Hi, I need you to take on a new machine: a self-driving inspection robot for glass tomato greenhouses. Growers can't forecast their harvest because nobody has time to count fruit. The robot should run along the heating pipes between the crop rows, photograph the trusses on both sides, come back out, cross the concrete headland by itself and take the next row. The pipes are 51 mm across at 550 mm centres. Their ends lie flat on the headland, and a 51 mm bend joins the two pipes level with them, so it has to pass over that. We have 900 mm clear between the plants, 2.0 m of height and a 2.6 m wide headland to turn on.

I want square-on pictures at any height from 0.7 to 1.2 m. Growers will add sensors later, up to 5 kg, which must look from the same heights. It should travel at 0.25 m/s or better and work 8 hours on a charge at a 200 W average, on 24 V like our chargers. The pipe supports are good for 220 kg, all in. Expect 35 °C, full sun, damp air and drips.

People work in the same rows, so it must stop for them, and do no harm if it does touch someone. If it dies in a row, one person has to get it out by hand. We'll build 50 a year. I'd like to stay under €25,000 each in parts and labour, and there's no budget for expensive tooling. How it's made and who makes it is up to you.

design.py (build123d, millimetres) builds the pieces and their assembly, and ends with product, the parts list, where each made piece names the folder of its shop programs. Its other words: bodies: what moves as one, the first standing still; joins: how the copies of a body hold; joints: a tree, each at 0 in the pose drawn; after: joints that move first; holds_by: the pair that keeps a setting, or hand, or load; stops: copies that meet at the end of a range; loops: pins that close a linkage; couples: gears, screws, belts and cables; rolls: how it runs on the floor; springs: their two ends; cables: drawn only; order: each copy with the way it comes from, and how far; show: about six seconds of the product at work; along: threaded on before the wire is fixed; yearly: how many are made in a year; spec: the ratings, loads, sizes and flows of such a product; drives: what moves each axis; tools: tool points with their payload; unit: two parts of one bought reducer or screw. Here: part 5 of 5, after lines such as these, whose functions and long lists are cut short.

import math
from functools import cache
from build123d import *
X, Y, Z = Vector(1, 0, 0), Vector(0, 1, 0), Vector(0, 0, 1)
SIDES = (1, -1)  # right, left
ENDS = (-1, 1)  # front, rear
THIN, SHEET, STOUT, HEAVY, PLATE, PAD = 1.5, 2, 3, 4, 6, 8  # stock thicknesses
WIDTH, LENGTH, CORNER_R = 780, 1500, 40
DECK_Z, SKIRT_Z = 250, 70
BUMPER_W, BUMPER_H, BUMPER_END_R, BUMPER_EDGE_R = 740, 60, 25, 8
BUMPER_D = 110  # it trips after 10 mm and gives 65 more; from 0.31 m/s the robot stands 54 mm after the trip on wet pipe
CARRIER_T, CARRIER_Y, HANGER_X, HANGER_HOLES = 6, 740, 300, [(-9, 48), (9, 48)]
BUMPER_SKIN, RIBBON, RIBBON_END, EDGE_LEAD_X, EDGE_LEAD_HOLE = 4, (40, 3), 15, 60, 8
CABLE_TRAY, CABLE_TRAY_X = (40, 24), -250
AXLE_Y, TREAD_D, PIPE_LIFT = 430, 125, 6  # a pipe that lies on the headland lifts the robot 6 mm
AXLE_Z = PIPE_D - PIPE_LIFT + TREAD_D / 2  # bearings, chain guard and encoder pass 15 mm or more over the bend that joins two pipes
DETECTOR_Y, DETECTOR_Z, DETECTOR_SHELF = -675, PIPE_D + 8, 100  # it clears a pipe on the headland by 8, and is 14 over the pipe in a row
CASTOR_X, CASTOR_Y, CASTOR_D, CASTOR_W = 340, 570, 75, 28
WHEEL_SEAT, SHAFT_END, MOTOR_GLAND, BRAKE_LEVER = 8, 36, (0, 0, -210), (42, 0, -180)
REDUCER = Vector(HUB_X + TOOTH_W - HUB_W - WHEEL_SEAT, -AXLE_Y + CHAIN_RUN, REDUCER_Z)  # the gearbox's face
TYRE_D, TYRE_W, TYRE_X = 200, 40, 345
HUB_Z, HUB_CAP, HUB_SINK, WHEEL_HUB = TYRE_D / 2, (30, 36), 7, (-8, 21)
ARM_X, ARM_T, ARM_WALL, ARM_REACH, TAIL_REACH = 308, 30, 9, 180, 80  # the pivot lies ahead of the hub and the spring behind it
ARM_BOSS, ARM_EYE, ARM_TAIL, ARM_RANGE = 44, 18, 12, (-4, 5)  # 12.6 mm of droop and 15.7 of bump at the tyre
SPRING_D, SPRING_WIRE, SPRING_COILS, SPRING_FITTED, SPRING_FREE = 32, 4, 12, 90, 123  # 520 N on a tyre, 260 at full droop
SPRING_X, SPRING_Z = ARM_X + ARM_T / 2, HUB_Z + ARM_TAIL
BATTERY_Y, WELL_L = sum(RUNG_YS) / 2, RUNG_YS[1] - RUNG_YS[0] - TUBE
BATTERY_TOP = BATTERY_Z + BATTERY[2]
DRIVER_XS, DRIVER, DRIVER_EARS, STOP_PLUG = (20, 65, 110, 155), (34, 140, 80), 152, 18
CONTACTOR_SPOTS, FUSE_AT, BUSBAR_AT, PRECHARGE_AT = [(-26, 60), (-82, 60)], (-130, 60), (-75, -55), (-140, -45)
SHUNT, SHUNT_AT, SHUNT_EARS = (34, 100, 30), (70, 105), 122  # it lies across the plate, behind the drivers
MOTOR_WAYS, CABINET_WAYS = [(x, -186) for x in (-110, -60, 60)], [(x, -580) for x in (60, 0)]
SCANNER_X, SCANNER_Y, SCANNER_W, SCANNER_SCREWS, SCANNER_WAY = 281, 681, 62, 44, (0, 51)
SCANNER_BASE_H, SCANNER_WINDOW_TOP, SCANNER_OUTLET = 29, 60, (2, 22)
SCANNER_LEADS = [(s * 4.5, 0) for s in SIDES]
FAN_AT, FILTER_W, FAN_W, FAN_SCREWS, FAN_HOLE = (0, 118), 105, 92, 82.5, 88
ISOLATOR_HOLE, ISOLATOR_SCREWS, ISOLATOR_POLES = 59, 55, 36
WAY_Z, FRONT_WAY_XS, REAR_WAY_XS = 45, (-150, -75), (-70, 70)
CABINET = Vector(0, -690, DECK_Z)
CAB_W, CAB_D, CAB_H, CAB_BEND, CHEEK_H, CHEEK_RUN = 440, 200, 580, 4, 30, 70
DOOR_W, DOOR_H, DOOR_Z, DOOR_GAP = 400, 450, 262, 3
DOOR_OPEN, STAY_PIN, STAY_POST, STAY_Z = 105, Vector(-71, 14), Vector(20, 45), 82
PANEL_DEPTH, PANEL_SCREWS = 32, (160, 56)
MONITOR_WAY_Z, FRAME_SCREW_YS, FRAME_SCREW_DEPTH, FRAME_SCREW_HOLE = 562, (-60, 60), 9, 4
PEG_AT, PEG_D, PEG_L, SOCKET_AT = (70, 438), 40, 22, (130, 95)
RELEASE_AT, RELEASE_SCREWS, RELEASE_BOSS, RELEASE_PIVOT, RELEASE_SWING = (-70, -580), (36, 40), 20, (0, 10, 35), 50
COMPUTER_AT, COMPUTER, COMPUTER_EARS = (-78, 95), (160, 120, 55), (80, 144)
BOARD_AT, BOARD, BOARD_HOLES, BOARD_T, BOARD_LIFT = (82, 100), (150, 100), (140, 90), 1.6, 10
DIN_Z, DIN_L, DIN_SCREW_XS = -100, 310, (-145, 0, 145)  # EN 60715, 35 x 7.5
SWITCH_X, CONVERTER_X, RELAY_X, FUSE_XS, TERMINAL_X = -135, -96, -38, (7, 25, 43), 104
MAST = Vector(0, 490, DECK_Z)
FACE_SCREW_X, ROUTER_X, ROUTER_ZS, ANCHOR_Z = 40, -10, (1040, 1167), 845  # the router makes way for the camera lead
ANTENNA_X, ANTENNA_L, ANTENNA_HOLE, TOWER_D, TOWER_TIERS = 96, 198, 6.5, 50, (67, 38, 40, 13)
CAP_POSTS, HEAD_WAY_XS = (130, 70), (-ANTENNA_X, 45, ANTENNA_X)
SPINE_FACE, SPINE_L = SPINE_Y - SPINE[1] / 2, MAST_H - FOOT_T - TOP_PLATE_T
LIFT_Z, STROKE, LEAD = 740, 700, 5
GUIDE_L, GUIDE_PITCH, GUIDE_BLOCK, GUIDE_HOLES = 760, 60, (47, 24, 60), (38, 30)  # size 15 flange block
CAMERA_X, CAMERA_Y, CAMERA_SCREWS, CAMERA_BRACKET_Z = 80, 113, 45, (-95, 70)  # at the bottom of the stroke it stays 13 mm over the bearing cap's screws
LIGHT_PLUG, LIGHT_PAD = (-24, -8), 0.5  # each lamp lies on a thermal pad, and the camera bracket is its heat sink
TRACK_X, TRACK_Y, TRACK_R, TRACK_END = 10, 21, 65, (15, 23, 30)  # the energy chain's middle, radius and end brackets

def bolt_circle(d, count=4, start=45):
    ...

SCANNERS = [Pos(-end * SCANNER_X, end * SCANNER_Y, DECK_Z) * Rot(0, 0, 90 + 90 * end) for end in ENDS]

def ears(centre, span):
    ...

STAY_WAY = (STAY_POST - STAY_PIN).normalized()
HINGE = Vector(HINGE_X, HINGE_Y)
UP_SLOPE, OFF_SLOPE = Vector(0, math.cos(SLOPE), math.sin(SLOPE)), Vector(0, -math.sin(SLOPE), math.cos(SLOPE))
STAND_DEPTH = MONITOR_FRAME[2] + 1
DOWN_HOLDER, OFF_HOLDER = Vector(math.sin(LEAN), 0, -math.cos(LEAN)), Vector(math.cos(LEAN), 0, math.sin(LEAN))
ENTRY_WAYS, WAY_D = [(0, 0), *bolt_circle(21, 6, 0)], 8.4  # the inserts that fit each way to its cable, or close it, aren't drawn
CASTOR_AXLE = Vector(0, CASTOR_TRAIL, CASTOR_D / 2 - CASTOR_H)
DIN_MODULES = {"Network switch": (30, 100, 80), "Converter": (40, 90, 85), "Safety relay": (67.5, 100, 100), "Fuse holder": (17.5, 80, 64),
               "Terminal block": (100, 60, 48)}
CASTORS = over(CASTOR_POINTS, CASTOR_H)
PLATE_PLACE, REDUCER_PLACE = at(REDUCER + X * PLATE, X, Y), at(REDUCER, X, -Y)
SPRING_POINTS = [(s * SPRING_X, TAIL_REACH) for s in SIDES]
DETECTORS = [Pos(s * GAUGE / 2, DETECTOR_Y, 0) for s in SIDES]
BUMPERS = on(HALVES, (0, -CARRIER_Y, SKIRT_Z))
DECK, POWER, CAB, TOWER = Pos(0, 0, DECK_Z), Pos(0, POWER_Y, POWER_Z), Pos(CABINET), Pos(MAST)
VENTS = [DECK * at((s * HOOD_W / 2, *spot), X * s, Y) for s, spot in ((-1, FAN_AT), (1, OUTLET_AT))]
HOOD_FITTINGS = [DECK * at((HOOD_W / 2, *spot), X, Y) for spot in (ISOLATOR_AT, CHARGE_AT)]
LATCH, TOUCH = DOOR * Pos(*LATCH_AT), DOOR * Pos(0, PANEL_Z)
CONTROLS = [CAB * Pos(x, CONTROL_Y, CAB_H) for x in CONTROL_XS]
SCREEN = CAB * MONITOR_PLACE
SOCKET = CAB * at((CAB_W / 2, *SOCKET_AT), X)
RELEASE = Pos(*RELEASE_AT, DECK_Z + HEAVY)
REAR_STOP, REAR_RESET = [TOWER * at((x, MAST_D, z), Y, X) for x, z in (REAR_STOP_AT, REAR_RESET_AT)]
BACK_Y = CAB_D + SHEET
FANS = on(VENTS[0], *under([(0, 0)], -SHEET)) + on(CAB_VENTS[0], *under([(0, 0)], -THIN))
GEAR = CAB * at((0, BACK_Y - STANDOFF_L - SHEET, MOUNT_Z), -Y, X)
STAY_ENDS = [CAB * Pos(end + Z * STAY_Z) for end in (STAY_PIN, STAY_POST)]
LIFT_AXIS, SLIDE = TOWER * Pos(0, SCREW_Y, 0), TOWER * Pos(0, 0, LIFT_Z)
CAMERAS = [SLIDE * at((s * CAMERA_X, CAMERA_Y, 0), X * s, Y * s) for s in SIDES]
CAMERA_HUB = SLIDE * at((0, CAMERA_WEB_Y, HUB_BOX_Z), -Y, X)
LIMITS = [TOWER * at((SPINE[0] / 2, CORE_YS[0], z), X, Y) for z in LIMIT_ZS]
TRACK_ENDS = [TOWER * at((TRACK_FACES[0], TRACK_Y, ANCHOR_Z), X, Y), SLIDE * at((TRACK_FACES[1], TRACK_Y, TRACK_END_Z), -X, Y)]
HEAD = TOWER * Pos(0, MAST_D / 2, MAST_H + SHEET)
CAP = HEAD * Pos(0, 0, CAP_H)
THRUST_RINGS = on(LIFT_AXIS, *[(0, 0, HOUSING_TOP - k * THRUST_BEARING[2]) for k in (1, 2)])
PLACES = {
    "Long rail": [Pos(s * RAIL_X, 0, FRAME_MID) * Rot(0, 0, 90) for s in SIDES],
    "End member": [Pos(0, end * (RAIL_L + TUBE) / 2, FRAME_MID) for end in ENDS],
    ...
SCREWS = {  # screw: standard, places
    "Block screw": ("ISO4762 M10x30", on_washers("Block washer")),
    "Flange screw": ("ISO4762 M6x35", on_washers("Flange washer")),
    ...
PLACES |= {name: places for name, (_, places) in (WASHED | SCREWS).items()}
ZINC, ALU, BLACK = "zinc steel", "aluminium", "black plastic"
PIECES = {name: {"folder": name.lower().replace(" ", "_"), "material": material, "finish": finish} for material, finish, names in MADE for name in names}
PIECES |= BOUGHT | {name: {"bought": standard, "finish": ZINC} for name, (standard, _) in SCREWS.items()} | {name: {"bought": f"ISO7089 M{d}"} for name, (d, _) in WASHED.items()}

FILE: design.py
# ---------------------------------------------------------------- Bodies and joins

def pick(name, *numbers):
    """Copies of a piece by their numbers, or all of them."""
    return [f"{name}-{k}" for k in numbers or range(1, len(PLACES[name]) + 1)]


def every(*names):
    return [copy for name in names for copy in pick(name)]


def share(k, count, *names):
    """The k-th of count equal shares of each piece's copies."""
    return [copy for name in names for n in [len(PLACES[name]) // count] for copy in pick(name)[k * n:(k + 1) * n]]


def joined(how, copies, hosts):
    """Joins the copies, in equal runs, to the hosts."""
    run = len(copies) // len(hosts)
    return [[copy, hosts[k // run], how] for k, copy in enumerate(copies)]


AXLE_SET = ("Axle", "Bearing insert", "Short spacer", "Long spacer", "Wheel key", "Hub key", "Rail roller", "Tread band", "Roller tread",
            "Wheel flange", "End washer", "Axle lock washer", "Flange washer", "Flange screw", "Axle screw")
ARM_SET = ("Swing arm", "Pivot bush", "Floor gearmotor", "Gearbox screw")
WHEEL_SET = ("Gearbox output", "Wheel centre", "Tyre", "Hub cap", "Hub lock washer", "Hub screw")
HANDS = ("right", "left")
CORNERS = [f"{end} {hand}" for hand in HANDS for end in ("front", "rear")]

BODIES = {
    "chassis": ["Long rail-1"],
    "drive axle": share(0, 2, *AXLE_SET) + ["Axle sprocket-1"],
    "idler axle": share(1, 2, *AXLE_SET) + ["Encoder hub-1"],
    "reducer shaft": every("Reducer output", "Motor sprocket", "Sprocket screw"),
    **{f"{hand} arm": share(k, 2, *ARM_SET) for k, hand in enumerate(HANDS)},
    **{f"{hand} wheel": share(k, 2, *WHEEL_SET) for k, hand in enumerate(HANDS)},
    **{f"{corner} {part}": share(k, 4, f"Castor {piece}") for k, corner in enumerate(CORNERS) for part, piece in (("swivel", "fork"), ("castor", "wheel"))},
    "carriage": every("Carriage", "Guide block", "Ball nut", "Nut screw", "Carriage screw", "Camera bracket", "Camera", "Camera screw", "Camera hub",
                      "Hub box nut", "Hub box screw", "Light nut", "Payload nut", "Thermal pad", "Light board", "Light screw", "Chain arm") + share(1, 2, "Chain end", "Chain end screw"),
    "lift screw": every("Ball screw", "Lock nut", "Coupling", "Lift rotor", "Lower bearing inner", "Top bearing inner"),
    "door": every("Door", "Touch panel", "Touch glass", "Panel clamp", "Clamp screw", "Latch body", "Door gasket", "Stay lug") + ["Panel nut-9", "Stay bush-1", "Stay screw-1"],
    "stay": every("Door stay"),
    "latch": every("Latch handle", "Latch cam", "Cam washer", "Cam screw"),
    "brake release": every("Release lever"),
}

RAILS = pick("Long rail")
CROSSING = every("End member", "Rung", "Seat bar", "Battery tray")
JOINS = [
    # The frame is MIG welded in a jig; covers are TIG welded and ground flush.
    # The corner seams of tray, door, monitor frame, mast head and cap are welded too, but a join can't name one piece twice
    *[join for rail in RAILS for join in joined("weld", CROSSING, [rail])],
    *joined("weld", pick("Outrigger"), RAILS),
    *joined("weld", pick("Bearing post"), RAILS * 2),
    *joined("weld", pick("Bearing post"), pick("Bearing pad")),
    *joined("weld", pick("Deck pad")[:6], RAILS),
    *joined("weld", pick("Deck pad")[6:], ["Rung-1", "Rung-2", "Bearing post-8"]),
    *joined("weld", pick("Detector bracket"), RAILS),
    *joined("weld", pick("Pivot lug"), pick("Outrigger", 2, 6)),
    *joined("weld", pick("Spring post"), pick("Outrigger", 3, 7)),
    *joined("weld", pick("Castor post"), pick("Outrigger", 1, 4, 5, 8)),
    *joined("weld", pick("Castor pad"), pick("Castor post")),
    *joined("weld", pick("Outrigger", 5, 6, 7, 8), ["Cable tray-1"]),
    *joined("weld", pick("Bumper hanger"), pick("End member")),
    *joined("weld", pick("Bumper hanger"), pick("Bumper beam")),
    *joined("weld", pick("Jack pad"), pick("Bumper hanger")),
    *joined("weld", pick("Rung"), ["Battery tray-1"]),
    ["Motor plate-1", "Long rail-1", "weld"],
    *joined("weld", pick("Skirt"), ["Deck-1"]),
    ["Skirt-1", "Skirt-2", "weld"],
    *[[side, wall, "weld"] for side in every("Hood right side", "Hood left side") for wall in every("Hood front", "Hood rear")],
    *joined("weld", every("Hood right side", "Hood left side", "Hood front", "Hood rear"), ["Hood rim-1"]),
    *joined("weld", every("Cabinet top", "Cabinet floor", "Door stop", "Hinge lug"), ["Cabinet shell-1"]),
    *joined("weld", every("Door stop", "Stay post"), ["Cabinet floor-1"]),
    ["Seal lip-1", "Door stop-1", "weld"],
    ["Stay lug-1", "Door-1", "weld"],
    *joined("press", pick("Tread band"), pick("Rail roller")),
    # Plugs, clinch fasteners, pins, bushes and bearings are drawn at their holes' sizes; their ribs, knurls, spring and k5 seat give the grip
    *joined("press", pick("Tube plug"), pick("End member", 1, 1, 2, 2) + pick("Outrigger")),
    *joined("press", pick("Lead bush"), pick("Bumper carrier")),
    *joined("press", pick("Floor entry"), ["Cabinet floor-1"]),
    *joined("press", pick("Cable entry"), every("Cabinet back", "Mast cover")),
    *joined("press", pick("Plate standoff"), ["Deck-1", "Cabinet back-1"]),
    *joined("press", pick("Board standoff"), ["Mounting plate-1"]),
    *joined("press", pick("Skirt nut"), pick("Skirt")),
    *joined("press", pick("Lid nut"), ["Hood rim-1"]),
    *joined("press", every("Back nut", "Holder nut"), ["Cabinet shell-1"]),
    *joined("press", every("Stand nut", "Frame nut"), ["Monitor stand-1"]),
    *joined("press", pick("Guard nut"), ["Chain guard-1"]),
    *joined("press", pick("Power nut"), ["Power plate-1"]),
    *joined("press", pick("Mounting nut"), ["Mounting plate-1"]),
    *joined("press", pick("Anchor nut"), ["Cable anchor-1"]),
    *joined("press", pick("Head nut"), ["Mast head-1"]),
    *joined("press", every("Hub box nut", "Light nut", "Payload nut"), ["Camera bracket-1"]),
    *joined("press", pick("Cover nut"), ["Mast cover-1", "Mast back-1"]),
    *joined("press", pick("Hinge pin"), pick("Hinge lug")),
    *joined("press", pick("Pivot bush"), pick("Swing arm")),
    ["Top bearing inner-1", "Ball screw-1", "press"],
    ["Coupling-1", "Ball screw-1", "clamp"],
    ["Coupling-1", "Lift rotor-1", "clamp"],
    *joined("snap", every(*DIN_MODULES), ["DIN rail-1"]),
    # Hood, cabinet and mast stand on a bead of sealant, and the cabinet's back lies on one; the beads aren't drawn
    # Bonded parts
    *joined("glue", pick("Bumper cushion"), pick("Bumper carrier")),
    *joined("glue", pick("Window gasket"), pick("Mast side")),
    *joined("glue", pick("Window"), pick("Window gasket")),
    ["Door gasket-1", "Door-1", "glue"],
    ["Lid gasket-1", "Hood rim-1", "glue"],
    *joined("glue", pick("Hood entry"), ["Deck-1"]),
    *joined("glue", pick("Battery mat"), ["Battery tray-1"]),
    ["Battery pad-1", "Battery strap-1", "glue"],
    *joined("glue", pick("Bar bracket"), ["Push bar-1"]),  # retaining compound keeps the bar from turning
    ["Touch glass-1", "Touch panel-1", "glue"],
    ["Monitor glass-1", "Monitor-1", "glue"],
    *joined("glue", pick("Pendant magnet"), ["Pendant-1"]),
    *joined("magnet", pick("Pendant magnet"), ["Pendant holder-1"]),
]


# ---------------------------------------------------------------- Order of assembly

def put(copies, way=None, travel=60):
    copies = pick(copies) if isinstance(copies, str) and copies in PLACES else [copies] if isinstance(copies, str) else copies
    if isinstance(way, list):
        return {"put": copies, "path": [list(move) for move in way]}
    return {"put": copies} | ({"from": list(way), "travel": travel} if way else {})


def along(copies, travel=40, sense=1):
    """Steps that bring each copy in along its own axis."""
    ways = {}
    for copy in pick(copies) if isinstance(copies, str) else copies:
        name, number = copy.rsplit("-", 1)
        way = Plane(PLACES[name][int(number) - 1]).z_dir * sense
        ways.setdefault(tuple(round(v, 6) + 0.0 for v in way), []).append(copy)
    return [put(group, way, travel) for way, group in ways.items()]


def drive(name, copies=None):
    return along(copies or name, int(SCREWS[name][0].split("x")[-1]) + 8)


def group(name, *steps):
    return {"group": name, "steps": list(steps)}


def axle_steps(k):
    mine, out = lambda name: share(k, 2, name), X * SIDES[k]
    hub = ["Axle sprocket-1"] if k == 0 else ["Encoder-1", "Encoder hub-1"]
    rollers = [step for s, roller, *tread in zip(SIDES, mine("Rail roller"), mine("Tread band"), mine("Roller tread"))
               for step in (group(roller.lower(), put(roller), put(tread, X * s, 70)), put(f"@{roller.lower()}", X * s, 80))]
    return [put(mine("Axle")), *[put([housing, insert], X * s, 170) for s, housing, insert in zip(SIDES, mine("Pillow block"), mine("Bearing insert"))],
            put(mine("Short spacer")[:1], out, 130), put(mine("Long spacer"), -out, 130), put(mine("Hub key"), Z, 20), put(hub, out, 120),
            put(mine("Short spacer")[1:], out, 80), put(mine("Wheel key"), Z, 20), *rollers, *along(mine("End washer")), *along(mine("Axle lock washer")),
            *drive("Axle screw", mine("Axle screw")), *along(mine("Wheel flange")), *along(mine("Flange washer")), *drive("Flange screw", mine("Flange screw"))]


def floor_drive_steps(k):
    mine, out = lambda *names: share(k, 2, *names), X * SIDES[k]
    return [put(mine("Swing arm")), *along(mine("Pivot bush"), 20), put(mine("Floor gearmotor", "Gearbox output"), -out, 80),
            *drive("Gearbox screw", mine("Gearbox screw")), put(mine("Wheel centre", "Tyre"), out, 50), put(mine("Hub cap"), out, 20), put(mine("Hub lock washer"), out, 20),
            *drive("Hub screw", mine("Hub screw"))]


def bumper_steps(k):
    return [put(share(k, 2, "Bumper carrier")), *along(share(k, 2, "Lead bush"), 15), put(share(k, 2, "Bumper cushion", "Ribbon switch"), Y * ENDS[k], 20)]


ORDER = [
    put("Long rail-1"), put(every("Rung", "Seat bar"), -X), put("Battery tray", -Z), put("Long rail-2", -X),
    put("End member-1", -Y), put("End member-2", Y), put("Outrigger", Z), put(pick("Deck pad")[:8], Z), put("Bearing post", -Z, 100), put("Bearing pad", -Z),
    put(every("Motor plate", "Pivot lug", "Spring post", "Bumper hanger", "Castor post", "Cable tray"), -Z, 160), put("Deck pad-9", -X),
    put(every("Castor pad", "Bumper beam", "Jack pad"), -Z), put("Detector bracket-1", X), put("Detector bracket-2", -X), *along("Tube plug", 20),
    *[put(share(k, 4, "Castor plate", "Castor fork", "Castor wheel"), -Z) for k in range(4)],
    *[put([screw for k, screw in enumerate(pick("Castor screw")) if k // 2 % 2 == (s > 0)], [Z * -18, X * s * 30, Z * -100]) for s in SIDES],
    group("drive axle", *axle_steps(0)), put("@drive axle", -Z, 200), group("idler axle", *axle_steps(1)), put("@idler axle", -Z, 200),
    *along("Block washer"), *drive("Block screw"), *drive("Encoder screw"),
    group("rail motor", put(every("Rail gearmotor", "Reducer output")), put("Reducer ring", X), *drive("Slide screw"), put("Motor sprocket", X, 40), *drive("Sprocket screw")),
    put("@rail motor", [X * -45, Z * -200]), {"put": ["Chain-1"], "in_place": "opened"}, *along("Reducer washer"), *drive("Reducer screw"),
    group("guard", put("Chain guard"), *along("Guard nut", 15)), put("@guard", -Z, 200), *drive("Guard screw"),
    put("Suspension spring", -Z, 100),
    *[step for k, hand in enumerate(HANDS) for step in (group(f"{hand} drive", *floor_drive_steps(k)), put(f"@{hand} drive", -Z, 160))],
    *along("Pivot pin", 60), put("Pivot clip", -Z, 30), *along("Droop washer"), *drive("Droop screw"),
    *[step for k, end in enumerate(("front", "rear")) for step in (group(f"{end} bumper", *bumper_steps(k)), put(f"@{end} bumper", Y * ENDS[k]))],
    *along("Bumper screw", 60), *along(pick("Grommet", 5, 6), 20), put("Pipe detector", -Z, 100), *along("Detector nut"),
    group("cover", put("Deck"), put("Skirt-1", -Z), put("Skirt-2", -Z), *along("Skirt nut", 15), put(pick("Plate standoff")[:4], -Z, 20),
          *along(every("Small gland", "Large gland"), 20), *along(every("Small gland nut", "Large gland nut"), 20), put("Doubler", -Z),
          *[put(share(k, 2, "Scanner base", "Scanner optics", "Scanner crown"), Z) for k in range(2)], *drive("Scanner screw"),
          put("Roof post", Z), *drive("Post screw"), *[put(cover, Y * -end) for end, cover in zip(ENDS, pick("Lead cover"))], *drive("Lead cover screw"),
          put("Scanner roof", Z), *drive("Roof screw")),
    put("@cover", Z, 250), put("Battery mat", Z, 150), put("Battery", Z, 150),
    group("strap", put("Battery strap"), put("Battery pad", -Z)), put("@strap", Z, 100), put(pick("Deck washer", 7, 8), Z, 100), *drive("Strap screw"),
    group("screw", put(every("Ball screw", "Ball nut")), put("Bearing cap", -Z),
          *[put(share(k, 2, "Lower bearing outer", "Lower bearing inner"), -Z) for k in range(2)], put("Lock nut", -Z), put("Bearing housing", -Z, 80),
          *drive("Bearing screw"), put("Carriage", Z, 600), *drive("Nut screw")),

    group("camera head", put("Camera bracket"), *along("Hub box nut", 15), *along("Light nut", 15), *along("Payload nut", 15), *along("Thermal pad"), *along("Light board"), *drive("Light screw"),
          *along("Camera"), *drive("Camera screw"), *along("Camera hub"), put("Chain arm", -Y), *drive("Hub box screw"), put("Chain end-2", -Y),
          *drive("Chain end screw", pick("Chain end screw", 3, 4))),
    group("lift", put("Mast spine"), put("Mast foot", -Z), *drive("Spine screw"), put(every("Nut strip", "Housing slot nut", "Switch slot nut", "Jaw slot nut"), Z, 1150),
          put(every("Guide rail", "Guide block"), -Y), *drive("Guide screw", [copy for copy in pick("Guide screw") if copy != "Guide screw-7"]),
          put("Guide screw-7", -Y, 30) | {"aside": {"Guide block-1": [0, 0, 1.5 * GUIDE_PITCH]}},
          put("Buffer", -Y), *drive("Buffer screw"),
          put("Limit switch", X), *drive("Switch screw"), put("@screw", -Y, 100), *drive("Jaw screw"),
          # The top bearing is pressed on by its inner ring while the screw's bare lower end stands on an anvil, which passes the foot's opening
          put("Top plate", Z), put(every("Top bearing outer", "Top bearing inner"), Z),
          put("Coupling", [Z * -45, Y * -100]), put(every("Lift motor", "Lift rotor"), [Z * -25, Y * -100]), *drive("Motor screw"),
          put("@camera head", -Y, 130), *drive("Carriage screw")),
    put("@lift", Z), *drive("Mast screw"),
    group("mast back", put("Mast back"), *along(share(1, 2, "Cover nut"), 15), put(share(1, 2, "Stop button", "Stop mushroom"), Y),
          put(share(1, 2, "Start button", "Start cap"), Y), put(pick("Panel nut", 10, 11), -Y)),
    put("@mast back", Y), *drive("Housing screw"), put("Pull handle", Y), *along("Handle screw", 80),
    *[step for k, hand in enumerate(HANDS) for step in (
        group(f"mast {hand}", put(share(k, 2, "Mast side")), *along(share(k, 2, "Window gasket")), *along(share(k, 2, "Window"))), put(f"@mast {hand}", X * SIDES[k]))],
    *drive("Foot screw"),
    group("anchor", put("Cable anchor"), *along("Anchor nut", 15), put("Chain end-1", Y), *drive("Chain end screw", pick("Chain end screw", 1, 2))),
    group("mast cover", put("Mast cover"), *along(share(0, 2, "Cover nut"), 15), put("Router", Y), put("@anchor", Y), *drive("Face screw")),
    put("@mast cover", -Y, 100), *drive("Cover screw"),
    group("head", put("Mast head"), *along("Head nut", 40), put(pick("Grommet", 2, 3, 4), Z, 20)), put("@head", Z), *drive("Head screw"), put("Cap spacer", Z, 20),
    group("cap", put("Mast cap"), put(every("Tower base", "Green tier", "Red tier", "Tower lid"), Z), put("Panel nut-7", -Z), put("Antenna", Z), put("Antenna nut", -Z)),
    put("@cap", Z, 80), *drive("Cap screw"),
    group("door", put("Door"), put("Stay lug", Y), put("Door gasket", Y), put(every("Touch panel", "Touch glass"), -Y), put("Panel clamp", Y), *drive("Clamp screw"), put(every("Latch body", "Latch handle"), -Y),
          put("Panel nut-9", Y)),
    group("monitor", put("Monitor stand"), put("Stand nut", [Z * 5, Y * 120]), *along("Frame nut", 15),
          put(every("Monitor", "Monitor glass"), OFF_SLOPE), *drive("Monitor screw"), put("Monitor frame", OFF_SLOPE), *drive("Frame screw")),
    group("push bar", put("Push bar"), *along("Bar bracket", 20)),
    group("door stop", put("Door stop"), put("Seal lip", -Y)),
    group("cabinet floor", put("Cabinet floor"), put("Stay post", Z)),
    group("cabinet", put("Cabinet shell"), put("Back nut", [Y * -15, Z * 620]), put("Holder nut", [X * -60, Y * CAB_D]), put("Hinge lug-1", -Z), put("Hinge lug-2", Z, 130),
          put("@door stop", Z, 600), put("@cabinet floor", -Z, 120), put("Cabinet top", Z),
          put("Hinge washer", [Z * 5, Y * -40]), put("@door", -Y), put("Hinge pin-1", -Z),
          *[put(name, [Z * 35, Y * 60, X * 40, Y * CAB_D]) for name in ("Hinge pin-2", "Blanking plug-1")],
          *[put(name, [Z * 20, X * -40, Y * 250]) for name in ("Door stay", "Stay bush", "Stay screw")],
          *[put(name, Y, CAB_D) for name in ("Latch cam", "Cam washer", "Cam screw")], put("@push bar", -Y),
          *[put(share(k, 2, "Bar screw"), [Y * 60, X * -40 * s, Y * CAB_D]) for k, s in enumerate(SIDES)],
          *[put(every(*unit), Z) for unit in (("Key switch", "Key head"), ("Battery gauge",), ("Selector", "Selector knob"))],
          put(share(0, 2, "Start button", "Start cap"), Z), put(share(0, 2, "Stop button", "Stop mushroom"), Z),
          put(pick("Panel nut")[1:6], [Z * -50, Y * 200]), put("@monitor", Z), *drive("Stand screw"),
          put(every("Pendant holder", "Lead peg", "Pendant socket"), X), *drive("Holder screw"), put(["Peg screw-1", "Panel nut-8"], [X * -60, Y * CAB_D]),
          put("Filter mat-3", X), put("Fan filter-3", X), *[put(share(1, 2, name), [X * -80, Y * CAB_D]) for name in ("Fan", "Fan guard", "Fan screw")]),
    put("@cabinet", Z), *[put(name, [Z * 250, Y * 300]) for name in ("Cabinet washer", "Cabinet screw")],
    put(every("Release base", "Release lever"), [Z * 40, Y * 300]), put("Release screw", [Z * 250, Y * 300]),
    # The looms are drawn through the open holes with their plugs on; the split entries then close round them
    put("Floor entry", [Z * 20, Y * CAB_D]),
    group("control gear", put("Mounting plate"), put(every("Board standoff", "Mounting nut"), Y, 20), put(every("Interface board", "Computer", "DIN rail"), -Y), *drive("Board screw"),
          *drive("Computer screw"), *drive("DIN screw"), put(every(*DIN_MODULES), -Y)),
    group("cabinet back", put("Cabinet back"), put(pick("Plate standoff")[4:], Y, 20), put("Grommet-1", Y, 20),
          put("Filter mat-4", Y), put("Fan filter-4", Y), *drive("Filter screw", share(1, 2, "Filter screw")),
          put("@control gear", -Y), *drive("Plate screw", pick("Plate screw")[4:])),
    put("@cabinet back", [Y * 25, Z * 15, Y * CAB_D]), *drive("Back screw"), *along("Cable entry", 20), put("Hood entry", Z),
    group("power gear", put("Power plate"), *along("Power nut", 15),
          put(every("Servo driver", "Stepper driver", "Contactor", "Precharge relay", "Shunt regulator", "Main fuse", "Busbar"), Z), *drive("Gear screw")),
    put("@power gear", Z), *along(pick("Plate screw")[:4], 150),
    group("rim", put("Hood rim"), *along("Lid nut", 15)),
    group("hood", put("Hood front"), put(every("Hood right side", "Hood left side"), Y), put("Hood rear", Y), put("@rim", Z), put("Lid gasket", Z),
          *along(share(0, 2, "Filter mat")), *along(share(0, 2, "Fan filter")), *along(["Fan-1"]), *along(["Fan guard-1"]),
          *drive("Fan screw", share(0, 2, "Fan screw")), put(share(0, 2, "Filter screw"), [X * -60, Z * 300]),
          put("Isolator", [X * -60, Z * 300]), *drive("Isolator screw"), put("Charging socket", X), *along(["Panel nut-1"], 60)),
    put("@hood", [Z * 120, X * -700]), put(pick("Deck washer")[:6], Z, 400), *drive("Hood screw"), put("Hood lid", Z), *drive("Lid screw"),
    *[put(panel, X * s) for s, panel in zip(SIDES, pick("Side panel"))], *drive("Side screw"),
    group("pendant", put(every("Pendant", "Pendant keys", "Pendant collar", "Pendant stop", "Pendant relief")), put("Pendant magnet", -OFF_HOLDER)),
    put("@pendant", OFF_HOLDER),
]


# ---------------------------------------------------------------- Cables

def lead(d, *way, finish="black rubber"):
    """A cable through corners, each rounded to 3.4 diameters or to its fourth number. A body's name among them holds for the corners after it."""
    body, bodies, points, radii = "chassis", [], [], []
    for item in way:
        if isinstance(item, str):
            body = item
        else:
            x, y, z, *radius = item
            bodies.append(body)
            points.append(Vector(x, y, z))
            radii += radius or [3.4 * d]
    ways = [(b - a).normalized() for a, b in zip(points, points[1:])]
    through = [(bodies[0], points[0], ways[0])]
    for body, point, radius, before, after in zip(bodies[1:], points[1:], radii[1:], ways, ways[1:]):
        back = radius * math.tan(math.radians(before.get_angle(after)) / 2)
        through += [(body, point - before * back, before), (body, point + after * back, after)] if back > 0.5 else [(body, point, after)]
    through.append((bodies[-1], points[-1], ways[-1]))
    return {"d": d, "finish": finish, "through": [[body, [round(v, 2) for v in point], [round(v, 4) for v in way]] for body, point, way in through]}


def spot(place, *point):
    return (place * Pos(*point)).position


def arch(a, b, z):
    """Up from one terminal to the height z, across, and down onto another."""
    return [a, (a.X, a.Y, z), (b.X, b.Y, z), b]


def up_to(port, run=25):
    return [port - Z * run, port]


def down_to(port, run=25):
    return [port + Z * run, port]


def din(name, x, edge, out=25):
    """A terminal on the lower (-1) or upper (1) face of a module on the DIN rail."""
    return spot(GEAR, x, DIN_Z + edge * DIN_MODULES[name][1] / 2, out)


def terminal(k, edge=-1):
    return din("Terminal block", TERMINAL_X - 44 + 11 * k, edge)


def relay(k, edge=-1):
    return din("Safety relay", RELAY_X + 15 * (k % 4 - 1.5), edge, 20 + 19 * (k // 4))


def computer_port(k):
    return spot(GEAR, COMPUTER_AT[0] + 24 * (k - 2), COMPUTER_AT[1] - COMPUTER[1] / 2 - 5, 20)


BOARD_PLUGS = {"supply": (-56, -1), "lamps": (-31, -1), "sensors": (7, -1), "drives": (39, -1), "panel": (56, -1),  # x on the board, lower or upper edge
               "computer": (-52, 1), "console": (-20, 1), "gauge": (8, 1), "safety": (34, 1)}


def board_plug(name, shift=0):
    x, edge = BOARD_PLUGS[name]
    return spot(GEAR, BOARD_AT[0] + x + shift, BOARD_AT[1] + edge * (BOARD[1] / 2 - 3), BOARD_LIFT + 2.5)


def driver_plug(k, y, shift=0):
    return spot(POWER, DRIVER_XS[k] + shift, y, DRIVER[2] + 10)


def busbar(x, y):
    """y: -22 battery plus, 0 minus, 22 switched plus; a two-core lead ends between its poles."""
    return spot(POWER, BUSBAR_AT[0] + x, BUSBAR_AT[1] + y, 46)


def into_cabinet(entry, way, port):
    """From under the deck, up through one way of an entry in the cabinet's floor to a terminal."""
    x, y = CABINET_WAYS[entry][0] + ENTRY_WAYS[way][0], CABINET_WAYS[entry][1] + ENTRY_WAYS[way][1]
    return [(x, y, UNDER_Z), (x, y, DECK_Z + 55), *up_to(port)]


def along_tray(k):
    """Forward through the cable tray, in one of its four lanes."""
    x, y = CABLE_TRAY_X + 8 * k - 12, 8 * k - CASTOR_Y - 55
    return [(x, CASTOR_Y + 25, UNDER_Z), (x, y, UNDER_Z), (-45, y, UNDER_Z)]


def from_scanner(scanner, k):
    x, y, (reach, z) = SCANNER_WAY[0] + SCANNER_LEADS[k][0], SCANNER_WAY[1], SCANNER_OUTLET
    start = SCANNER_W / 2 + reach
    return [spot(scanner, x, start, z), (*spot(scanner, x, y, z), y - start), spot(scanner, x, y, UNDER_Z - DECK_Z)]


def level(x, way, y):
    """A point in line with one way of the wall entries at x."""
    return Vector(x + ENTRY_WAYS[way][0], y, WAY + ENTRY_WAYS[way][1])


def through_hood(s, way):
    """From inside the mast, forward beside the battery on the right (1) or left (-1)."""
    return [level(REAR_WAY_XS[s > 0], way, 410), level(s * LANE_X, way, 270), level(s * LANE_X, way, -200)]


def to_cabinet(way, depth=-530):
    return [level(-LANE_X, way, -360), level(FRONT_WAY_XS[0], way, -435), level(FRONT_WAY_XS[0], way, depth)]


def to_relay(way, k):
    """From the hood's front through the right-hand entry."""
    return [level(FRONT_WAY_XS[1], way, -455), level(FRONT_WAY_XS[1], way, relay(k).Y), *up_to(relay(k))]


def down_mast(x, y, way, depth=-530):
    corner = level(REAR_WAY_XS[0], way, 550)
    return [(x, y, 440), (corner.X, corner.Y, 350), corner, *through_hood(-1, way), *to_cabinet(way, depth)]


def track_loop(y):
    """The two corners of the energy chain's loop."""
    return ["chassis", *[(TRACK_X + s * TRACK_R, y, LOOP_Z, TRACK_R) for s in SIDES]]


def through_track(port, out, fall, shift, arc, drop_x):
    """From the hub on the carriage, outboard of the router, through the energy chain, and over to the mast's corner."""
    y, z = MAST.Y + TRACK_Y + shift, DECK_Z + ANCHOR_Z + arc
    return ["carriage", port, port + out, (TRACK_X + TRACK_R, y, port.Z - fall), *track_loop(y), (TRACK_X - TRACK_R, y, z), (drop_x, y, z)]


UNDER_Z, WAY, LANE_X, LOOP_Z = 190, DECK_Z + WAY_Z, 188, 495
RED, ORANGE, YELLOW, GREY, EARTH = "#b3261e rubber", "#d9701a rubber", "#d9b81a rubber", "grey rubber", "#7fa81e rubber"
PLUS, MINUS = (Vector(x, BATTERY_Y - 110, BATTERY_TOP + 24) for x in (-100, 100))
FUSE_STUDS = [spot(POWER, *point, 38) for point in ears(FUSE_AT, 50)]
CONTACTOR_STUDS = [spot(POWER, *point, 66) for centre in CONTACTOR_SPOTS for point in ears(centre, 26)]
COILS = [spot(POWER, x + s * 14, y, 56) for s, (x, y) in zip(SIDES, CONTACTOR_SPOTS)]
FLOOR_MOTORS, BOWDEN = PLACES["Floor gearmotor"], [spot(RELEASE, *point, -14) for point in bolt_circle(11, 3, -30)]
ISOLATOR_STUDS = [spot(HOOD_FITTINGS[0], 0, s * ISOLATOR_POLES / 2, -46) for s in SIDES]
CHARGE_PINS = spot(HOOD_FITTINGS[1], 0, 0, -20)
ROUTER_TOP, ROUTER_FOOT = DECK_Z + ROUTER_ZS[1] + 17, DECK_Z + ROUTER_ZS[0] - 10
RELIEF, PEG = spot(PLACES["Pendant relief"][0], 0, 0, 26), spot(PLACES["Lead peg"][0], 0, 0, 10)
COIL = [(268, -572, 352), (277, -572, 395), (250, -572, 520), (PEG.X, -572, 640), (PEG.X, -572, PEG.Z + PEG_D / 2 + 7), (PEG.X, -668, PEG.Z + PEG_D / 2 + 7),
        (PEG.X, -668, 630), (244, -668, 545), (283, -668, 462), (332, -655, 422)]

# Rails and circuits. The pack gives 22 to 28.4 V, and every part on it is rated to 30 V.
# B+ 25.6 V, 75 A peak: 80 A fuse, isolator, 16 mm2 leads to the distribution block, which fuses every branch.
#   The charging socket (30 A, 2 x 6 mm2) joins the block through a 40 A fuse, so the isolator cuts it off too.
# Drive bus 25.6 V, 65 A peak with all drives at work, behind two contactors in series: 2 x 2.5 mm2 and a 20 A fuse to each of three servo drivers
#   (12 A rated, held to 20 A peak), the same to the stepper driver (5 A). The second contactor closes when the precharge relay has filled the drivers' capacitors.
#   One hybrid cable from each driver carries its motor's phases (2.5 mm2), brake (24 V, 0.4 A, from the driver's safe brake output) and encoder.
#   The lift's two limit switches go to the stepper driver. RS-485 runs from the interface board through all four drivers.
# Control 25.6 V, 10 A, 15 A branch fuse, not switched: fuse 1 (6 A) converter, 12 V 8 A for the computer, which feeds monitor and cameras by USB;
#   fuse 2 (4 A) interface board (5 V, 0.2 A on board) with touch panel, tower, lamps (0.4 A, constant), gauge and the hood's fan, and beside it the cabinet's fan,
#   which always runs; fuse 3 (4 A) safety relay, scanners and network switch, which feeds the router over its Ethernet cable.
#   The feed ends under fuse 2, and two jumpers (2 x 1 mm2) carry it on to fuses 1 and 3. Each branch has its own minus core; the frame carries no current.
# Stop line: two outputs of the safety relay run to the safe-torque-off inputs of all four drivers. They cut torque and the brake coils directly, whatever the
#   bus holds: 10 ms in the relay, 5 in the driver and 25 for the brake make 13 mm at 0.31 m/s, and the skid on wet pipe (friction 0.25) 41 mm at most.
# Emergency stop, latched: three stop buttons (console, pendant, mast's back), both bumpers, the charging socket's pilot contact and the brake release's contacts.
#   It drops the stop line, both contactors and the precharge relay, whose mirror contacts are read back. A green button at either end resets it.
# Protective stop, not latched: both scanners' field outputs drop the stop line only. The drivers keep their supply and position, and the round goes on
#   by itself when the fields have been clear for 2 s.
# Fields: four outputs select them in both scanners, from the pipe detectors and from the drivers' encoder outputs, which come back in the stop line's cable.
#   On the pipes, or with both floor wheels at one speed: a lane 820 wide and 400 beyond the leading bumper, so the crop beside the robot trips nothing.
#   Otherwise: a circle of radius 1150 about the floor wheels' middle, round the 925 that a spot turn sweeps.
#   With the key switch at manual, it passes over a tripped bumper or scanner while the pendant's toggle is held the other way.
# Without supply, the lever behind the door lifts the three travel brakes by Bowden cables, and the planetary gearboxes let the robot be pushed.
#   The motors then feed the drive bus, which the open contactors part from the pack: the shunt regulator (6 A, 2 x 1.5 mm2) holds it under 30 V and brakes the robot.
# Board inputs: both pipe detectors, the idler encoder and the pendant's controls (ahead, back, left, right, up, down, speed) over the terminal block;
#   start button, key switch, selector and the relay's signal contact.
# Data: scanners and router to the network switch, switch and cameras (USB, by the hub on the carriage) to the computer, computer to the board (RS-485).
CABLES = [
    # Battery and drive bus
    lead(8, *arch(PLUS, FUSE_STUDS[1], 420), finish=RED),
    lead(8, FUSE_STUDS[0], FUSE_STUDS[0] + Z * 190, ISOLATOR_STUDS[0] + (-90, 0, 50), ISOLATOR_STUDS[0] - X * 40, ISOLATOR_STUDS[0], finish=RED),
    lead(8, ISOLATOR_STUDS[1], ISOLATOR_STUDS[1] - X * 45, busbar(-28, -22) + Z * 170, busbar(-28, -22), finish=RED),
    lead(8, *arch(MINUS, busbar(-30, 0), 440)),
    lead(11, CHARGE_PINS, CHARGE_PINS - X * 80, (20, -80, 520), busbar(0, -11) + Z * 212, busbar(0, -11)),
    lead(8, *arch(busbar(28, -22), CONTACTOR_STUDS[0], 362), finish=RED),
    lead(8, *arch(CONTACTOR_STUDS[1], CONTACTOR_STUDS[3], 362), finish=RED),
    lead(8, *arch(CONTACTOR_STUDS[2], busbar(28, 22), 375), finish=RED),
    *[lead(4, *arch(spot(POWER, PRECHARGE_AT[0] - 8 * k, PRECHARGE_AT[1] + 18, 18), stud - X * 3, 350), finish=RED) for k, stud in enumerate(CONTACTOR_STUDS[2:])],
    *[lead(9, *arch(busbar(15 - 11 * k, 11), driver_plug(k, -52), 392 + 11 * k), finish=GREY) for k in range(4)],
    *[lead(4, *arch(driver_plug(k, -15, 4), driver_plug(k + 1, -15, -4), 372), finish=GREY) for k in range(3)],
    # The stop line to all four drivers
    lead(6, *down_to(driver_plug(0, STOP_PLUG, -4), 32)[::-1], (-6, -352, 384), (-6, -425, 330), *to_relay(2, 7), finish=YELLOW),
    *[lead(5, *arch(driver_plug(k, STOP_PLUG, 4), driver_plug(k + 1, STOP_PLUG, -4), 372), finish=YELLOW) for k in range(3)],
    # Motors, and the Bowden cables to their brakes
    lead(12, *arch(driver_plug(0, 50), Vector(*MOTOR_WAYS[0], REDUCER.Z), 396), (MOTOR_WAYS[0][0], REDUCER.Y, REDUCER.Z, 38), spot(REDUCER_PLACE, *MOTOR_GLAND), finish=ORANGE),
    *[lead(12, *arch(driver_plug(k, 50), Vector(*MOTOR_WAYS[k], HUB_Z), 396), (MOTOR_WAYS[k][0], 0, HUB_Z), f"{hand} arm", spot(motor, *MOTOR_GLAND), finish=ORANGE)
      for k, hand, motor in zip((2, 1), HANDS, FLOOR_MOTORS)],
    *[lead(5, start, (start.X, start.Y, 176, 50), (end.X, -220, 176, 50), (end.X, -110, end.Z, 50), f"{hand} arm", end)
      for hand, start, end in zip(HANDS, BOWDEN, [spot(motor, *BRAKE_LEVER) for motor in FLOOR_MOTORS])],
    lead(5, BOWDEN[2], (BOWDEN[2].X, BOWDEN[2].Y, 160, 50), (*spot(REDUCER_PLACE, *BRAKE_LEVER) - Y * 80, 50), spot(REDUCER_PLACE, *BRAKE_LEVER)),
    lead(8, spot(PLACES["Lift motor"][0], 36, 0, -115), spot(PLACES["Lift motor"][0], 95, 0, -115), level(REAR_WAY_XS[1], 1, 535), *through_hood(1, 1),
         (LANE_X + 10, -222, 400), *down_to(driver_plug(3, 50), 48), finish=ORANGE),
    *[lead(4, spot(limit, 12, 0, 5), spot(limit, 30 + 8 * k, 0, 5), spot(limit, 30 + 8 * k, 0, 5) + (8, 0, -60), level(38, way, 678 + 8 * k), level(REAR_WAY_XS[1], way, 620),
           *through_hood(1, way), (LANE_X - 6, -230, 385 + dz), *down_to(driver_plug(3, -15 + dz, 4), 33 + dz), finish=GREY)
      for k, (limit, way, dz) in enumerate(zip(LIMITS, (5, 3), (-4, 4)))],
    # Between hood and cabinet
    lead(8, spot(POWER, BUSBAR_AT[0] - 5, BUSBAR_AT[1] - 35, 33), level(FRONT_WAY_XS[1], 4, -460), level(FRONT_WAY_XS[1], 4, -545),
         (FUSE_XS[1], -527, 320), din("Fuse holder", FUSE_XS[1], -1)),
    lead(5, COILS[0], COILS[0] + Z * 27, (-12, -380, 345), (-20, -440, WAY), *to_relay(1, 2), finish=GREY),
    lead(5, COILS[1], COILS[1] + Z * 20, (-121, -340, 338), (-121, -440, 315), *to_relay(3, 0), finish=GREY),
    lead(4, spot(POWER, PRECHARGE_AT[0] + 10, PRECHARGE_AT[1] - 25, 12), (-130, -450, 276), *to_relay(5, 4), finish=GREY),
    lead(4, CHARGE_PINS - Z * 6, CHARGE_PINS - (20, 0, 6), (208, -40, 275), (203, -450, 275), *to_relay(6, 5), finish=YELLOW),
    lead(5, *down_to(driver_plug(0, -15, -4), 70)[::-1], (-165, -345, 422), level(FRONT_WAY_XS[0], 2, -420), level(FRONT_WAY_XS[0], 2, -520), *up_to(terminal(8), 50), finish=GREY),
    lead(4, spot(VENTS[0], -FAN_W / 2, -30, -14), spot(VENTS[0], -80, -30, -14), level(-LANE_X, 3, -170), *to_cabinet(3, -542), *up_to(terminal(0))),
    lead(TRACK_END[0], "carriage", spot(TRACK_ENDS[1], 0, TRACK_END[2] / 2, TRACK_END[0] / 2), *track_loop(MAST.Y + TRACK_Y),
         spot(TRACK_ENDS[0], 0, -TRACK_END[2] / 2, TRACK_END[0] / 2), finish=BLACK),
    lead(8, *through_track(spot(CAMERA_HUB, 30, -18, 10), Z * -13, 57, 2.5, 50, -110), *down_mast(-110, 513.5, 5, -545),
         (-178, -545, 370), (-178, -530, 470), *up_to(computer_port(0), 35)),
    lead(4, *through_track(spot(CAMERA_HUB, 37, 0, 10), X * 20, 0, -4, 65, -87), *down_mast(-87, 507, 4, -536), *up_to(terminal(2)), finish=RED),
    lead(5, spot(REAR_STOP, 0, 0, -38), spot(REAR_STOP, 0, 0, -56), level(REAR_WAY_XS[0], 1, 654), *through_hood(-1, 1), *to_cabinet(1), *up_to(relay(1)), finish=YELLOW),
    lead(4, spot(REAR_RESET, -9.5, 0, -30), spot(REAR_RESET, -30, 0, -30), spot(REAR_STOP, -30, 0, -30), spot(REAR_STOP, -9.5, 0, -30), finish=YELLOW),
    *[lead(4, "carriage", spot(CAMERA_HUB, s * 37, -12, 10), spot(CAMERA_HUB, s * 70, -12, 10), spot(camera, -s * 70, 0, 12), spot(camera, -s * 45, 0, 12)) for s, camera in zip(SIDES, CAMERAS)],
    *[lead(3, "carriage", spot(CAMERA_HUB, s * 37, 12, 10), spot(CAMERA_HUB, s * 102, 12, 10), spot(board, *LIGHT_PLUG, 21), spot(board, *LIGHT_PLUG, 7), finish=RED)
      for s, board in zip(SIDES, PLACES["Light board"])],
    *[lead(3, spot(CAP, s * ANTENNA_X, 0, -10), spot(HEAD, s * ANTENNA_X, 0, -28), (ROUTER_X + s * 30, 508, ROUTER_TOP + 36), (ROUTER_X + s * 30, 508, ROUTER_TOP)) for s in SIDES],
    lead(6, (-30, 505, ROUTER_FOOT), (-30, 505, ROUTER_FOOT - 40), (-75, 500, ROUTER_FOOT - 90), *down_mast(-75, 500, 6), *up_to(din("Network switch", SWITCH_X - 6, -1, 45)), finish=GREY),
    lead(5, spot(CAP, 0, 0, -10), spot(CAP, 0, 0, -24), spot(HEAD, HEAD_WAY_XS[1], 0, 17), spot(HEAD, HEAD_WAY_XS[1], 0, -38), (HEAD_WAY_XS[1], 535, 1460), (-108, 500, 1460),
         *down_mast(-108, 500, 0, -520), *up_to(terminal(1))),
    # Under the deck; each scanner has a lead for its data and one of 12 cores for its supply, field outputs and field-select inputs
    lead(5, *from_scanner(SCANNERS[0], 0), (240, -580, UNDER_Z), *into_cabinet(0, 1, din("Network switch", SWITCH_X + 6, -1, 25)), finish=GREY),
    lead(6, *from_scanner(SCANNERS[0], 1), (240, -589, UNDER_Z), *into_cabinet(0, 6, relay(10)), finish=YELLOW),
    lead(5, *from_scanner(SCANNERS[1], 0), *along_tray(0), *into_cabinet(1, 5, din("Network switch", SWITCH_X + 6, -1, 60)), finish=GREY),
    lead(6, *from_scanner(SCANNERS[1], 1), *along_tray(1), *into_cabinet(1, 4, relay(8)), finish=YELLOW),
    *[lead(4, spot(detector, 0, 0, DETECTOR_Z + 72), spot(detector, 0, 0, UNDER_Z), (s * 235, -635, UNDER_Z), (50 + s * 35, -635, UNDER_Z), *into_cabinet(0, way, terminal(k)))
      for s, detector, way, k in zip(SIDES, DETECTORS, (5, 4), (3, 4))],
    lead(6, spot(PLACES["Encoder"][0], 0, 51, 11), spot(PLACES["Encoder"][0], 0, 200, 11), (CABLE_TRAY_X + 4, 630, UNDER_Z), *along_tray(2), *into_cabinet(1, 3, terminal(5)),
         finish=GREY),
    *[lead(4, spot(bumper, EDGE_LEAD_X, BUMPER_SKIN + RIBBON[1] - BUMPER_D - CARRIER_T, BUMPER_H / 2), spot(bumper, EDGE_LEAD_X, 58, BUMPER_H / 2),
           spot(bumper, EDGE_LEAD_X, 58, UNDER_Z - SKIRT_Z), *run, *into_cabinet(entry, way, relay(k)), finish=YELLOW)
      for bumper, run, entry, way, k in zip(BUMPERS, ([], along_tray(3)), (0, 1), (0, 2), (6, 9))],
    # In the cabinet
    lead(5, *arch(din("Fuse holder", FUSE_XS[0], 1), din("Converter", CONVERTER_X + 10, 1), 495), finish=RED),
    lead(5, *up_to(board_plug("supply"))[::-1], *down_to(din("Fuse holder", FUSE_XS[1], 1)), finish=RED),
    lead(4, *arch(din("Fuse holder", FUSE_XS[2], 1, 39), relay(6, 1), 482), finish=RED),
    lead(4, *arch(relay(4, 1), din("Network switch", SWITCH_X, 1, 39), 482), finish=RED),
    lead(5, *down_to(din("Converter", CONVERTER_X - 10, 1))[::-1], *up_to(computer_port(2)), finish=RED),
    lead(5, *down_to(din("Network switch", SWITCH_X, 1))[::-1], *up_to(computer_port(1)), finish=GREY),
    *[lead(d, *down_to(terminal(k, 1))[::-1], *up_to(board_plug(plug)), finish=GREY) for d, k, plug in ((7, 1, "lamps"), (8, 4, "sensors"), (5, 8, "drives"))],
    lead(6, *arch(terminal(7, 1) - Y * 12, relay(10, 1), 490), finish=YELLOW),
    lead(4, *arch(terminal(3, 1) - Y * 6, relay(3, 1), 500), finish=YELLOW),  # the pipe detectors' signals
    lead(4, spot(FANS[1], 20, -FAN_W / 2, 14), spot(FANS[1], 20, -FAN_W / 2 - 34, 14), terminal(0, 1) + (0, -60, 88), *down_to(din("Fuse holder", FUSE_XS[1], 1, 45), 45)),
    lead(4, *arch(spot(GEAR, COMPUTER_AT[0] + 60, COMPUTER_AT[1] + COMPUTER[1] / 2, 20), board_plug("computer"), 695), finish=GREY),
    lead(4, *down_to(board_plug("safety"))[::-1], board_plug("safety") + (0, -60, 25), *down_to(relay(9, 1), 50), finish=YELLOW),
    *[lead(4, spot(CONTROLS[k], 0, 0, -38), spot(CONTROLS[k], 0, 0, -58), *down_to(board_plug(plug, shift), 70), finish=GREY)
      for k, plug, shift in ((0, "console", -6), (1, "console", 0), (2, "gauge", 0), (3, "console", 6))],
    *[lead(4, spot(CONTROLS[k], -5, 0, -38), spot(CONTROLS[k], -5, 0, -130), *down_to(relay(pole, 1), 50), finish=YELLOW) for k, pole in ((0, 8), (1, 12), (4, 14))],
    lead(6, spot(SOCKET, 0, 0, -20), spot(SOCKET, 0, 0, -60), *up_to(terminal(7), 35)),
    lead(4, spot(RELEASE, 11, 0, 15), spot(RELEASE, 30, 0, 15), *up_to(relay(14)), finish=YELLOW),
    lead(6, spot(SCREEN, 0, 0, -STAND_DEPTH), spot(SCREEN, 0, 0, -STAND_DEPTH - 45), spot(CAB, 0, BACK_Y + 47, MONITOR_WAY_Z), spot(CAB, 0, BACK_Y - 40, MONITOR_WAY_Z),
         *down_to(spot(GEAR, COMPUTER_AT[0], COMPUTER_AT[1] + COMPUTER[1] / 2, 26), 37)),
    # The door's loop and earth strap hang beside the hinge
    lead(5, "door", spot(TOUCH, -40, -50, -PANEL_DEPTH), spot(TOUCH, -40, -50, -PANEL_DEPTH - 22), (-150, -640, 560), (-150, -640, 400), "chassis", (-110, -615, 400),
         (-110, -615, 505), *up_to(board_plug("panel"), 45), finish=GREY),
    lead(3, "door", spot(PLACES["Clamp screw"][0], 0, 0, 2.2), spot(PLACES["Clamp screw"][0], 0, 0, 18), (-158, -640, 590), (-158, -640, 350), "chassis", (-170, -600, 350),
         spot(PLACES["Plate screw"][4], 0, 0, 30), spot(PLACES["Plate screw"][4], 0, 0, 2.2), finish=EARTH),
    # The pendant's lead, and its coiled length over the peg
    lead(6, RELIEF, RELIEF + DOWN_HOLDER * 12, (290, -535, 497), (258, -538, 425), (241, -535, 375), (243, -535, 324), (268, -572, 324), COIL[0]),
    lead(14, *COIL),
    lead(6, COIL[-1], (343, -650, 412), (333, -620, 362), (292, -565, 342), spot(SOCKET, 0, 0, 45), spot(SOCKET, 0, 0, 24)),
    # The jumpers under the three control fuses, and the shunt regulator's lead from the drive bus
    *[lead(5, *arch(din("Fuse holder", FUSE_XS[1] + s * 4, -1, 45), din("Fuse holder", FUSE_XS[1 + s] + s * 4, -1, 14), 328), finish=RED) for s in SIDES],
    lead(7, *arch(driver_plug(0, -44, 6), spot(PLACES["Shunt regulator"][0], 0, SHUNT[1] / 4, SHUNT[2]), 381), finish=GREY),
]

ROUND = 600  # mm of travel between two scans of the crop


def travel(rounds):
    """All three travel drives at one speed, as on the way into a row."""
    turn = round(math.degrees(rounds * ROUND / (TREAD_D / 2)))
    return {"roll": rounds * ROUND, "rail drive": turn, "idler": turn}


product = {
    "name": "Greenhouse pipe-rail inspection robot",
    "yearly": 50,
    "pieces": PIECES,
    "bodies": BODIES,
    "joins": JOINS,
    "joints": [
        {"name": "rail drive", "type": "hinge", "on": "chassis", "moves": "drive axle", "at": [0, -AXLE_Y, AXLE_Z], "axis": [1, 0, 0]},
        {"name": "reducer shaft", "type": "hinge", "on": "chassis", "moves": "reducer shaft", "at": list(REDUCER), "axis": [1, 0, 0]},
        {"name": "idler", "type": "hinge", "on": "chassis", "moves": "idler axle", "at": [0, AXLE_Y, AXLE_Z], "axis": [1, 0, 0]},
        *[{"name": f"{hand} arm", "type": "hinge", "on": "chassis", "moves": f"{hand} arm", "at": [s * SPRING_X, -ARM_REACH, HUB_Z], "axis": [1, 0, 0],
           "range": list(ARM_RANGE)} for s, hand in zip(SIDES, HANDS)],  # the arms droop in a hollow, and when the pipes lift the robot
        *[{"name": f"{hand} wheel", "type": "hinge", "on": f"{hand} arm", "moves": f"{hand} wheel", "at": [s * (TYRE_X + TYRE_W / 2), 0, HUB_Z], "axis": [1, 0, 0]}
          for s, hand in zip(SIDES, HANDS)],
        *[{"name": f"{corner} swivel", "type": "hinge", "on": "chassis", "moves": f"{corner} swivel", "at": list(castor.position - Z * 6), "axis": [0, 0, 1],
           "holds_by": share(k, 4, "Castor fork", "Castor plate")} for k, (corner, castor) in enumerate(zip(CORNERS, CASTORS))],
        *[{"name": f"{corner} castor", "type": "hinge", "on": f"{corner} swivel", "moves": f"{corner} castor", "at": list(castor.position + CASTOR_AXLE), "axis": [1, 0, 0]}
          for corner, castor in zip(CORNERS, CASTORS)],
        {"name": "brake release", "type": "hinge", "on": "chassis", "moves": "brake release", "at": list(spot(RELEASE, *RELEASE_PIVOT)), "axis": [-1, 0, 0],
         "range": [0, RELEASE_SWING], "holds_by": ["Release lever-1", "Release base-1"]},
        {"name": "lift", "type": "slide", "on": "chassis", "moves": "carriage", "at": list((SLIDE * Pos(0, SPINE_FACE - 8)).position), "axis": [0, 0, 1],
         "range": [-STROKE / 2, STROKE / 2]},
        {"name": "lift screw", "type": "hinge", "on": "chassis", "moves": "lift screw", "at": list(THRUST_RINGS[0].position), "axis": [0, 0, 1]},
        {"name": "door", "type": "hinge", "on": "chassis", "moves": "door", "at": list(CABINET + HINGE + Z * DOOR_Z), "axis": [0, 0, -1],
         "range": [0, DOOR_OPEN], "after": {"latch": 90}, "holds_by": ["Latch cam-1", "Door stop-1"]},
        {"name": "stay", "type": "hinge", "on": "door", "moves": "stay", "at": list(STAY_ENDS[0].position + Z * SHEET / 2), "axis": [0, 0, 1]},
        {"name": "latch", "type": "hinge", "on": "door", "moves": "latch", "at": list(LATCH.position), "axis": [0, 1, 0], "range": [0, 90],
         "holds_by": ["Latch handle-1", "Latch body-1"]},
    ],

    "stops": [
        *[{"joint": f"{hand} arm", "at": angle, "between": [f"Swing arm-{k + 1}", f"{stop}-{k + 1}"]}
          for k, hand in enumerate(HANDS) for angle, stop in zip(ARM_RANGE, ("Droop washer", "Spring post"))],
        *[{"joint": "lift", "at": end * STROKE / 2, "between": ["Guide block-1", buffer]} for end, buffer in zip(ENDS, pick("Buffer"))],
        {"joint": "door", "at": 0, "between": ["Door gasket-1", "Seal lip-1"]},
        {"joint": "door", "at": DOOR_OPEN, "between": ["Door stay-1", "Stay bush-2"]},
        *[{"joint": "latch", "at": angle, "between": ["Latch handle-1", "Latch body-1"]} for angle in (0, 90)],
        *[{"joint": "brake release", "at": angle, "between": ["Release lever-1", "Release base-1"]} for angle in (0, RELEASE_SWING)],
    ],
    "loops": [{"between": ["stay", "chassis"], "type": "slot", "at": list(STAY_ENDS[1].position + Z * SHEET / 2), "axis": [0, 0, 1], "along": list(STAY_WAY)}],
    "couples": [
        {"follows": "reducer shaft", "drive": "rail drive", "between": ["Motor sprocket-1", "Axle sprocket-1"], "belt": "Chain-1"},
        {"follows": "lift screw", "drive": "lift", "ratio": -360 / LEAD, "between": ["Ball screw-1", "Ball nut-1"], "unit": True},
    ],
    "springs": [{"copy": f"Suspension spring-{k + 1}", "from": [f"{hand} arm", [*SPRING_POINTS[k], SPRING_Z]],
                 "to": ["chassis", [*SPRING_POINTS[k], SPRING_Z + SPRING_FITTED]]} for k, hand in enumerate(HANDS)],
    "drives": [
        # 0.64 N m x 50 x 0.92; the peak is the drivers' current limit. The drivers hold rail drive and floor wheels to 0.31 m/s, and to 0.27 backward.
        {"joint": "rail drive", "by": ["Rail gearmotor-1", "Reducer output-1"], "rated": 29, "peak": 44, "speed": 288, "brake": True},
        *[{"joint": f"{hand} wheel", "by": [f"Floor gearmotor-{k + 1}", f"Gearbox output-{k + 1}"], "rated": 29, "peak": 44, "speed": 180, "brake": True}
          for k, hand in enumerate(HANDS)],
        # 0.35 N m at 960 rpm on a lead of 5 mm, 90% efficient; the peak is from 0.9 N m at low speed.
        {"joint": "lift", "by": ["Lift motor-1", "Lift rotor-1"], "rated": 400, "peak": 1000, "speed": 80, "brake": True},
    ],
    "tools": [{"on": "Camera bracket-1", "at": list((SLIDE * Pos(0, CAMERA_Y)).position), "payload_kg": 5}],
    # These are the wheels on the headland; in a row the four treads run on the pipes, and tyres and castors hang beside them
    "rolls": {"along": [0, -1, 0], "wheels": [*[[f"{hand} wheel", tyre] for hand, tyre in zip(HANDS, pick("Tyre"))],
                                              *[[f"{corner} castor", wheel] for corner, wheel in zip(CORNERS, pick("Castor wheel"))]]},
    "cables": CABLES,
    "order": ORDER,
    "show": [
        {"move": travel(1) | {"lift": -STROKE / 2}, "seconds": 2},
        {"light": True, "seconds": 0.3},
        {"move": {"lift": STROKE / 2}, "seconds": 2},
        {"move": travel(2) | {"lift": 0}, "seconds": 2},
    ],
    "spec": {
        "size": [WIDTH + 24, 2 * (CARRIER_Y + CARRIER_T + BUMPER_D), 1760],
        "grams": 165000,
        "volts": 24,
        "watts": 200,
        "run_hours": 8,
    },
}
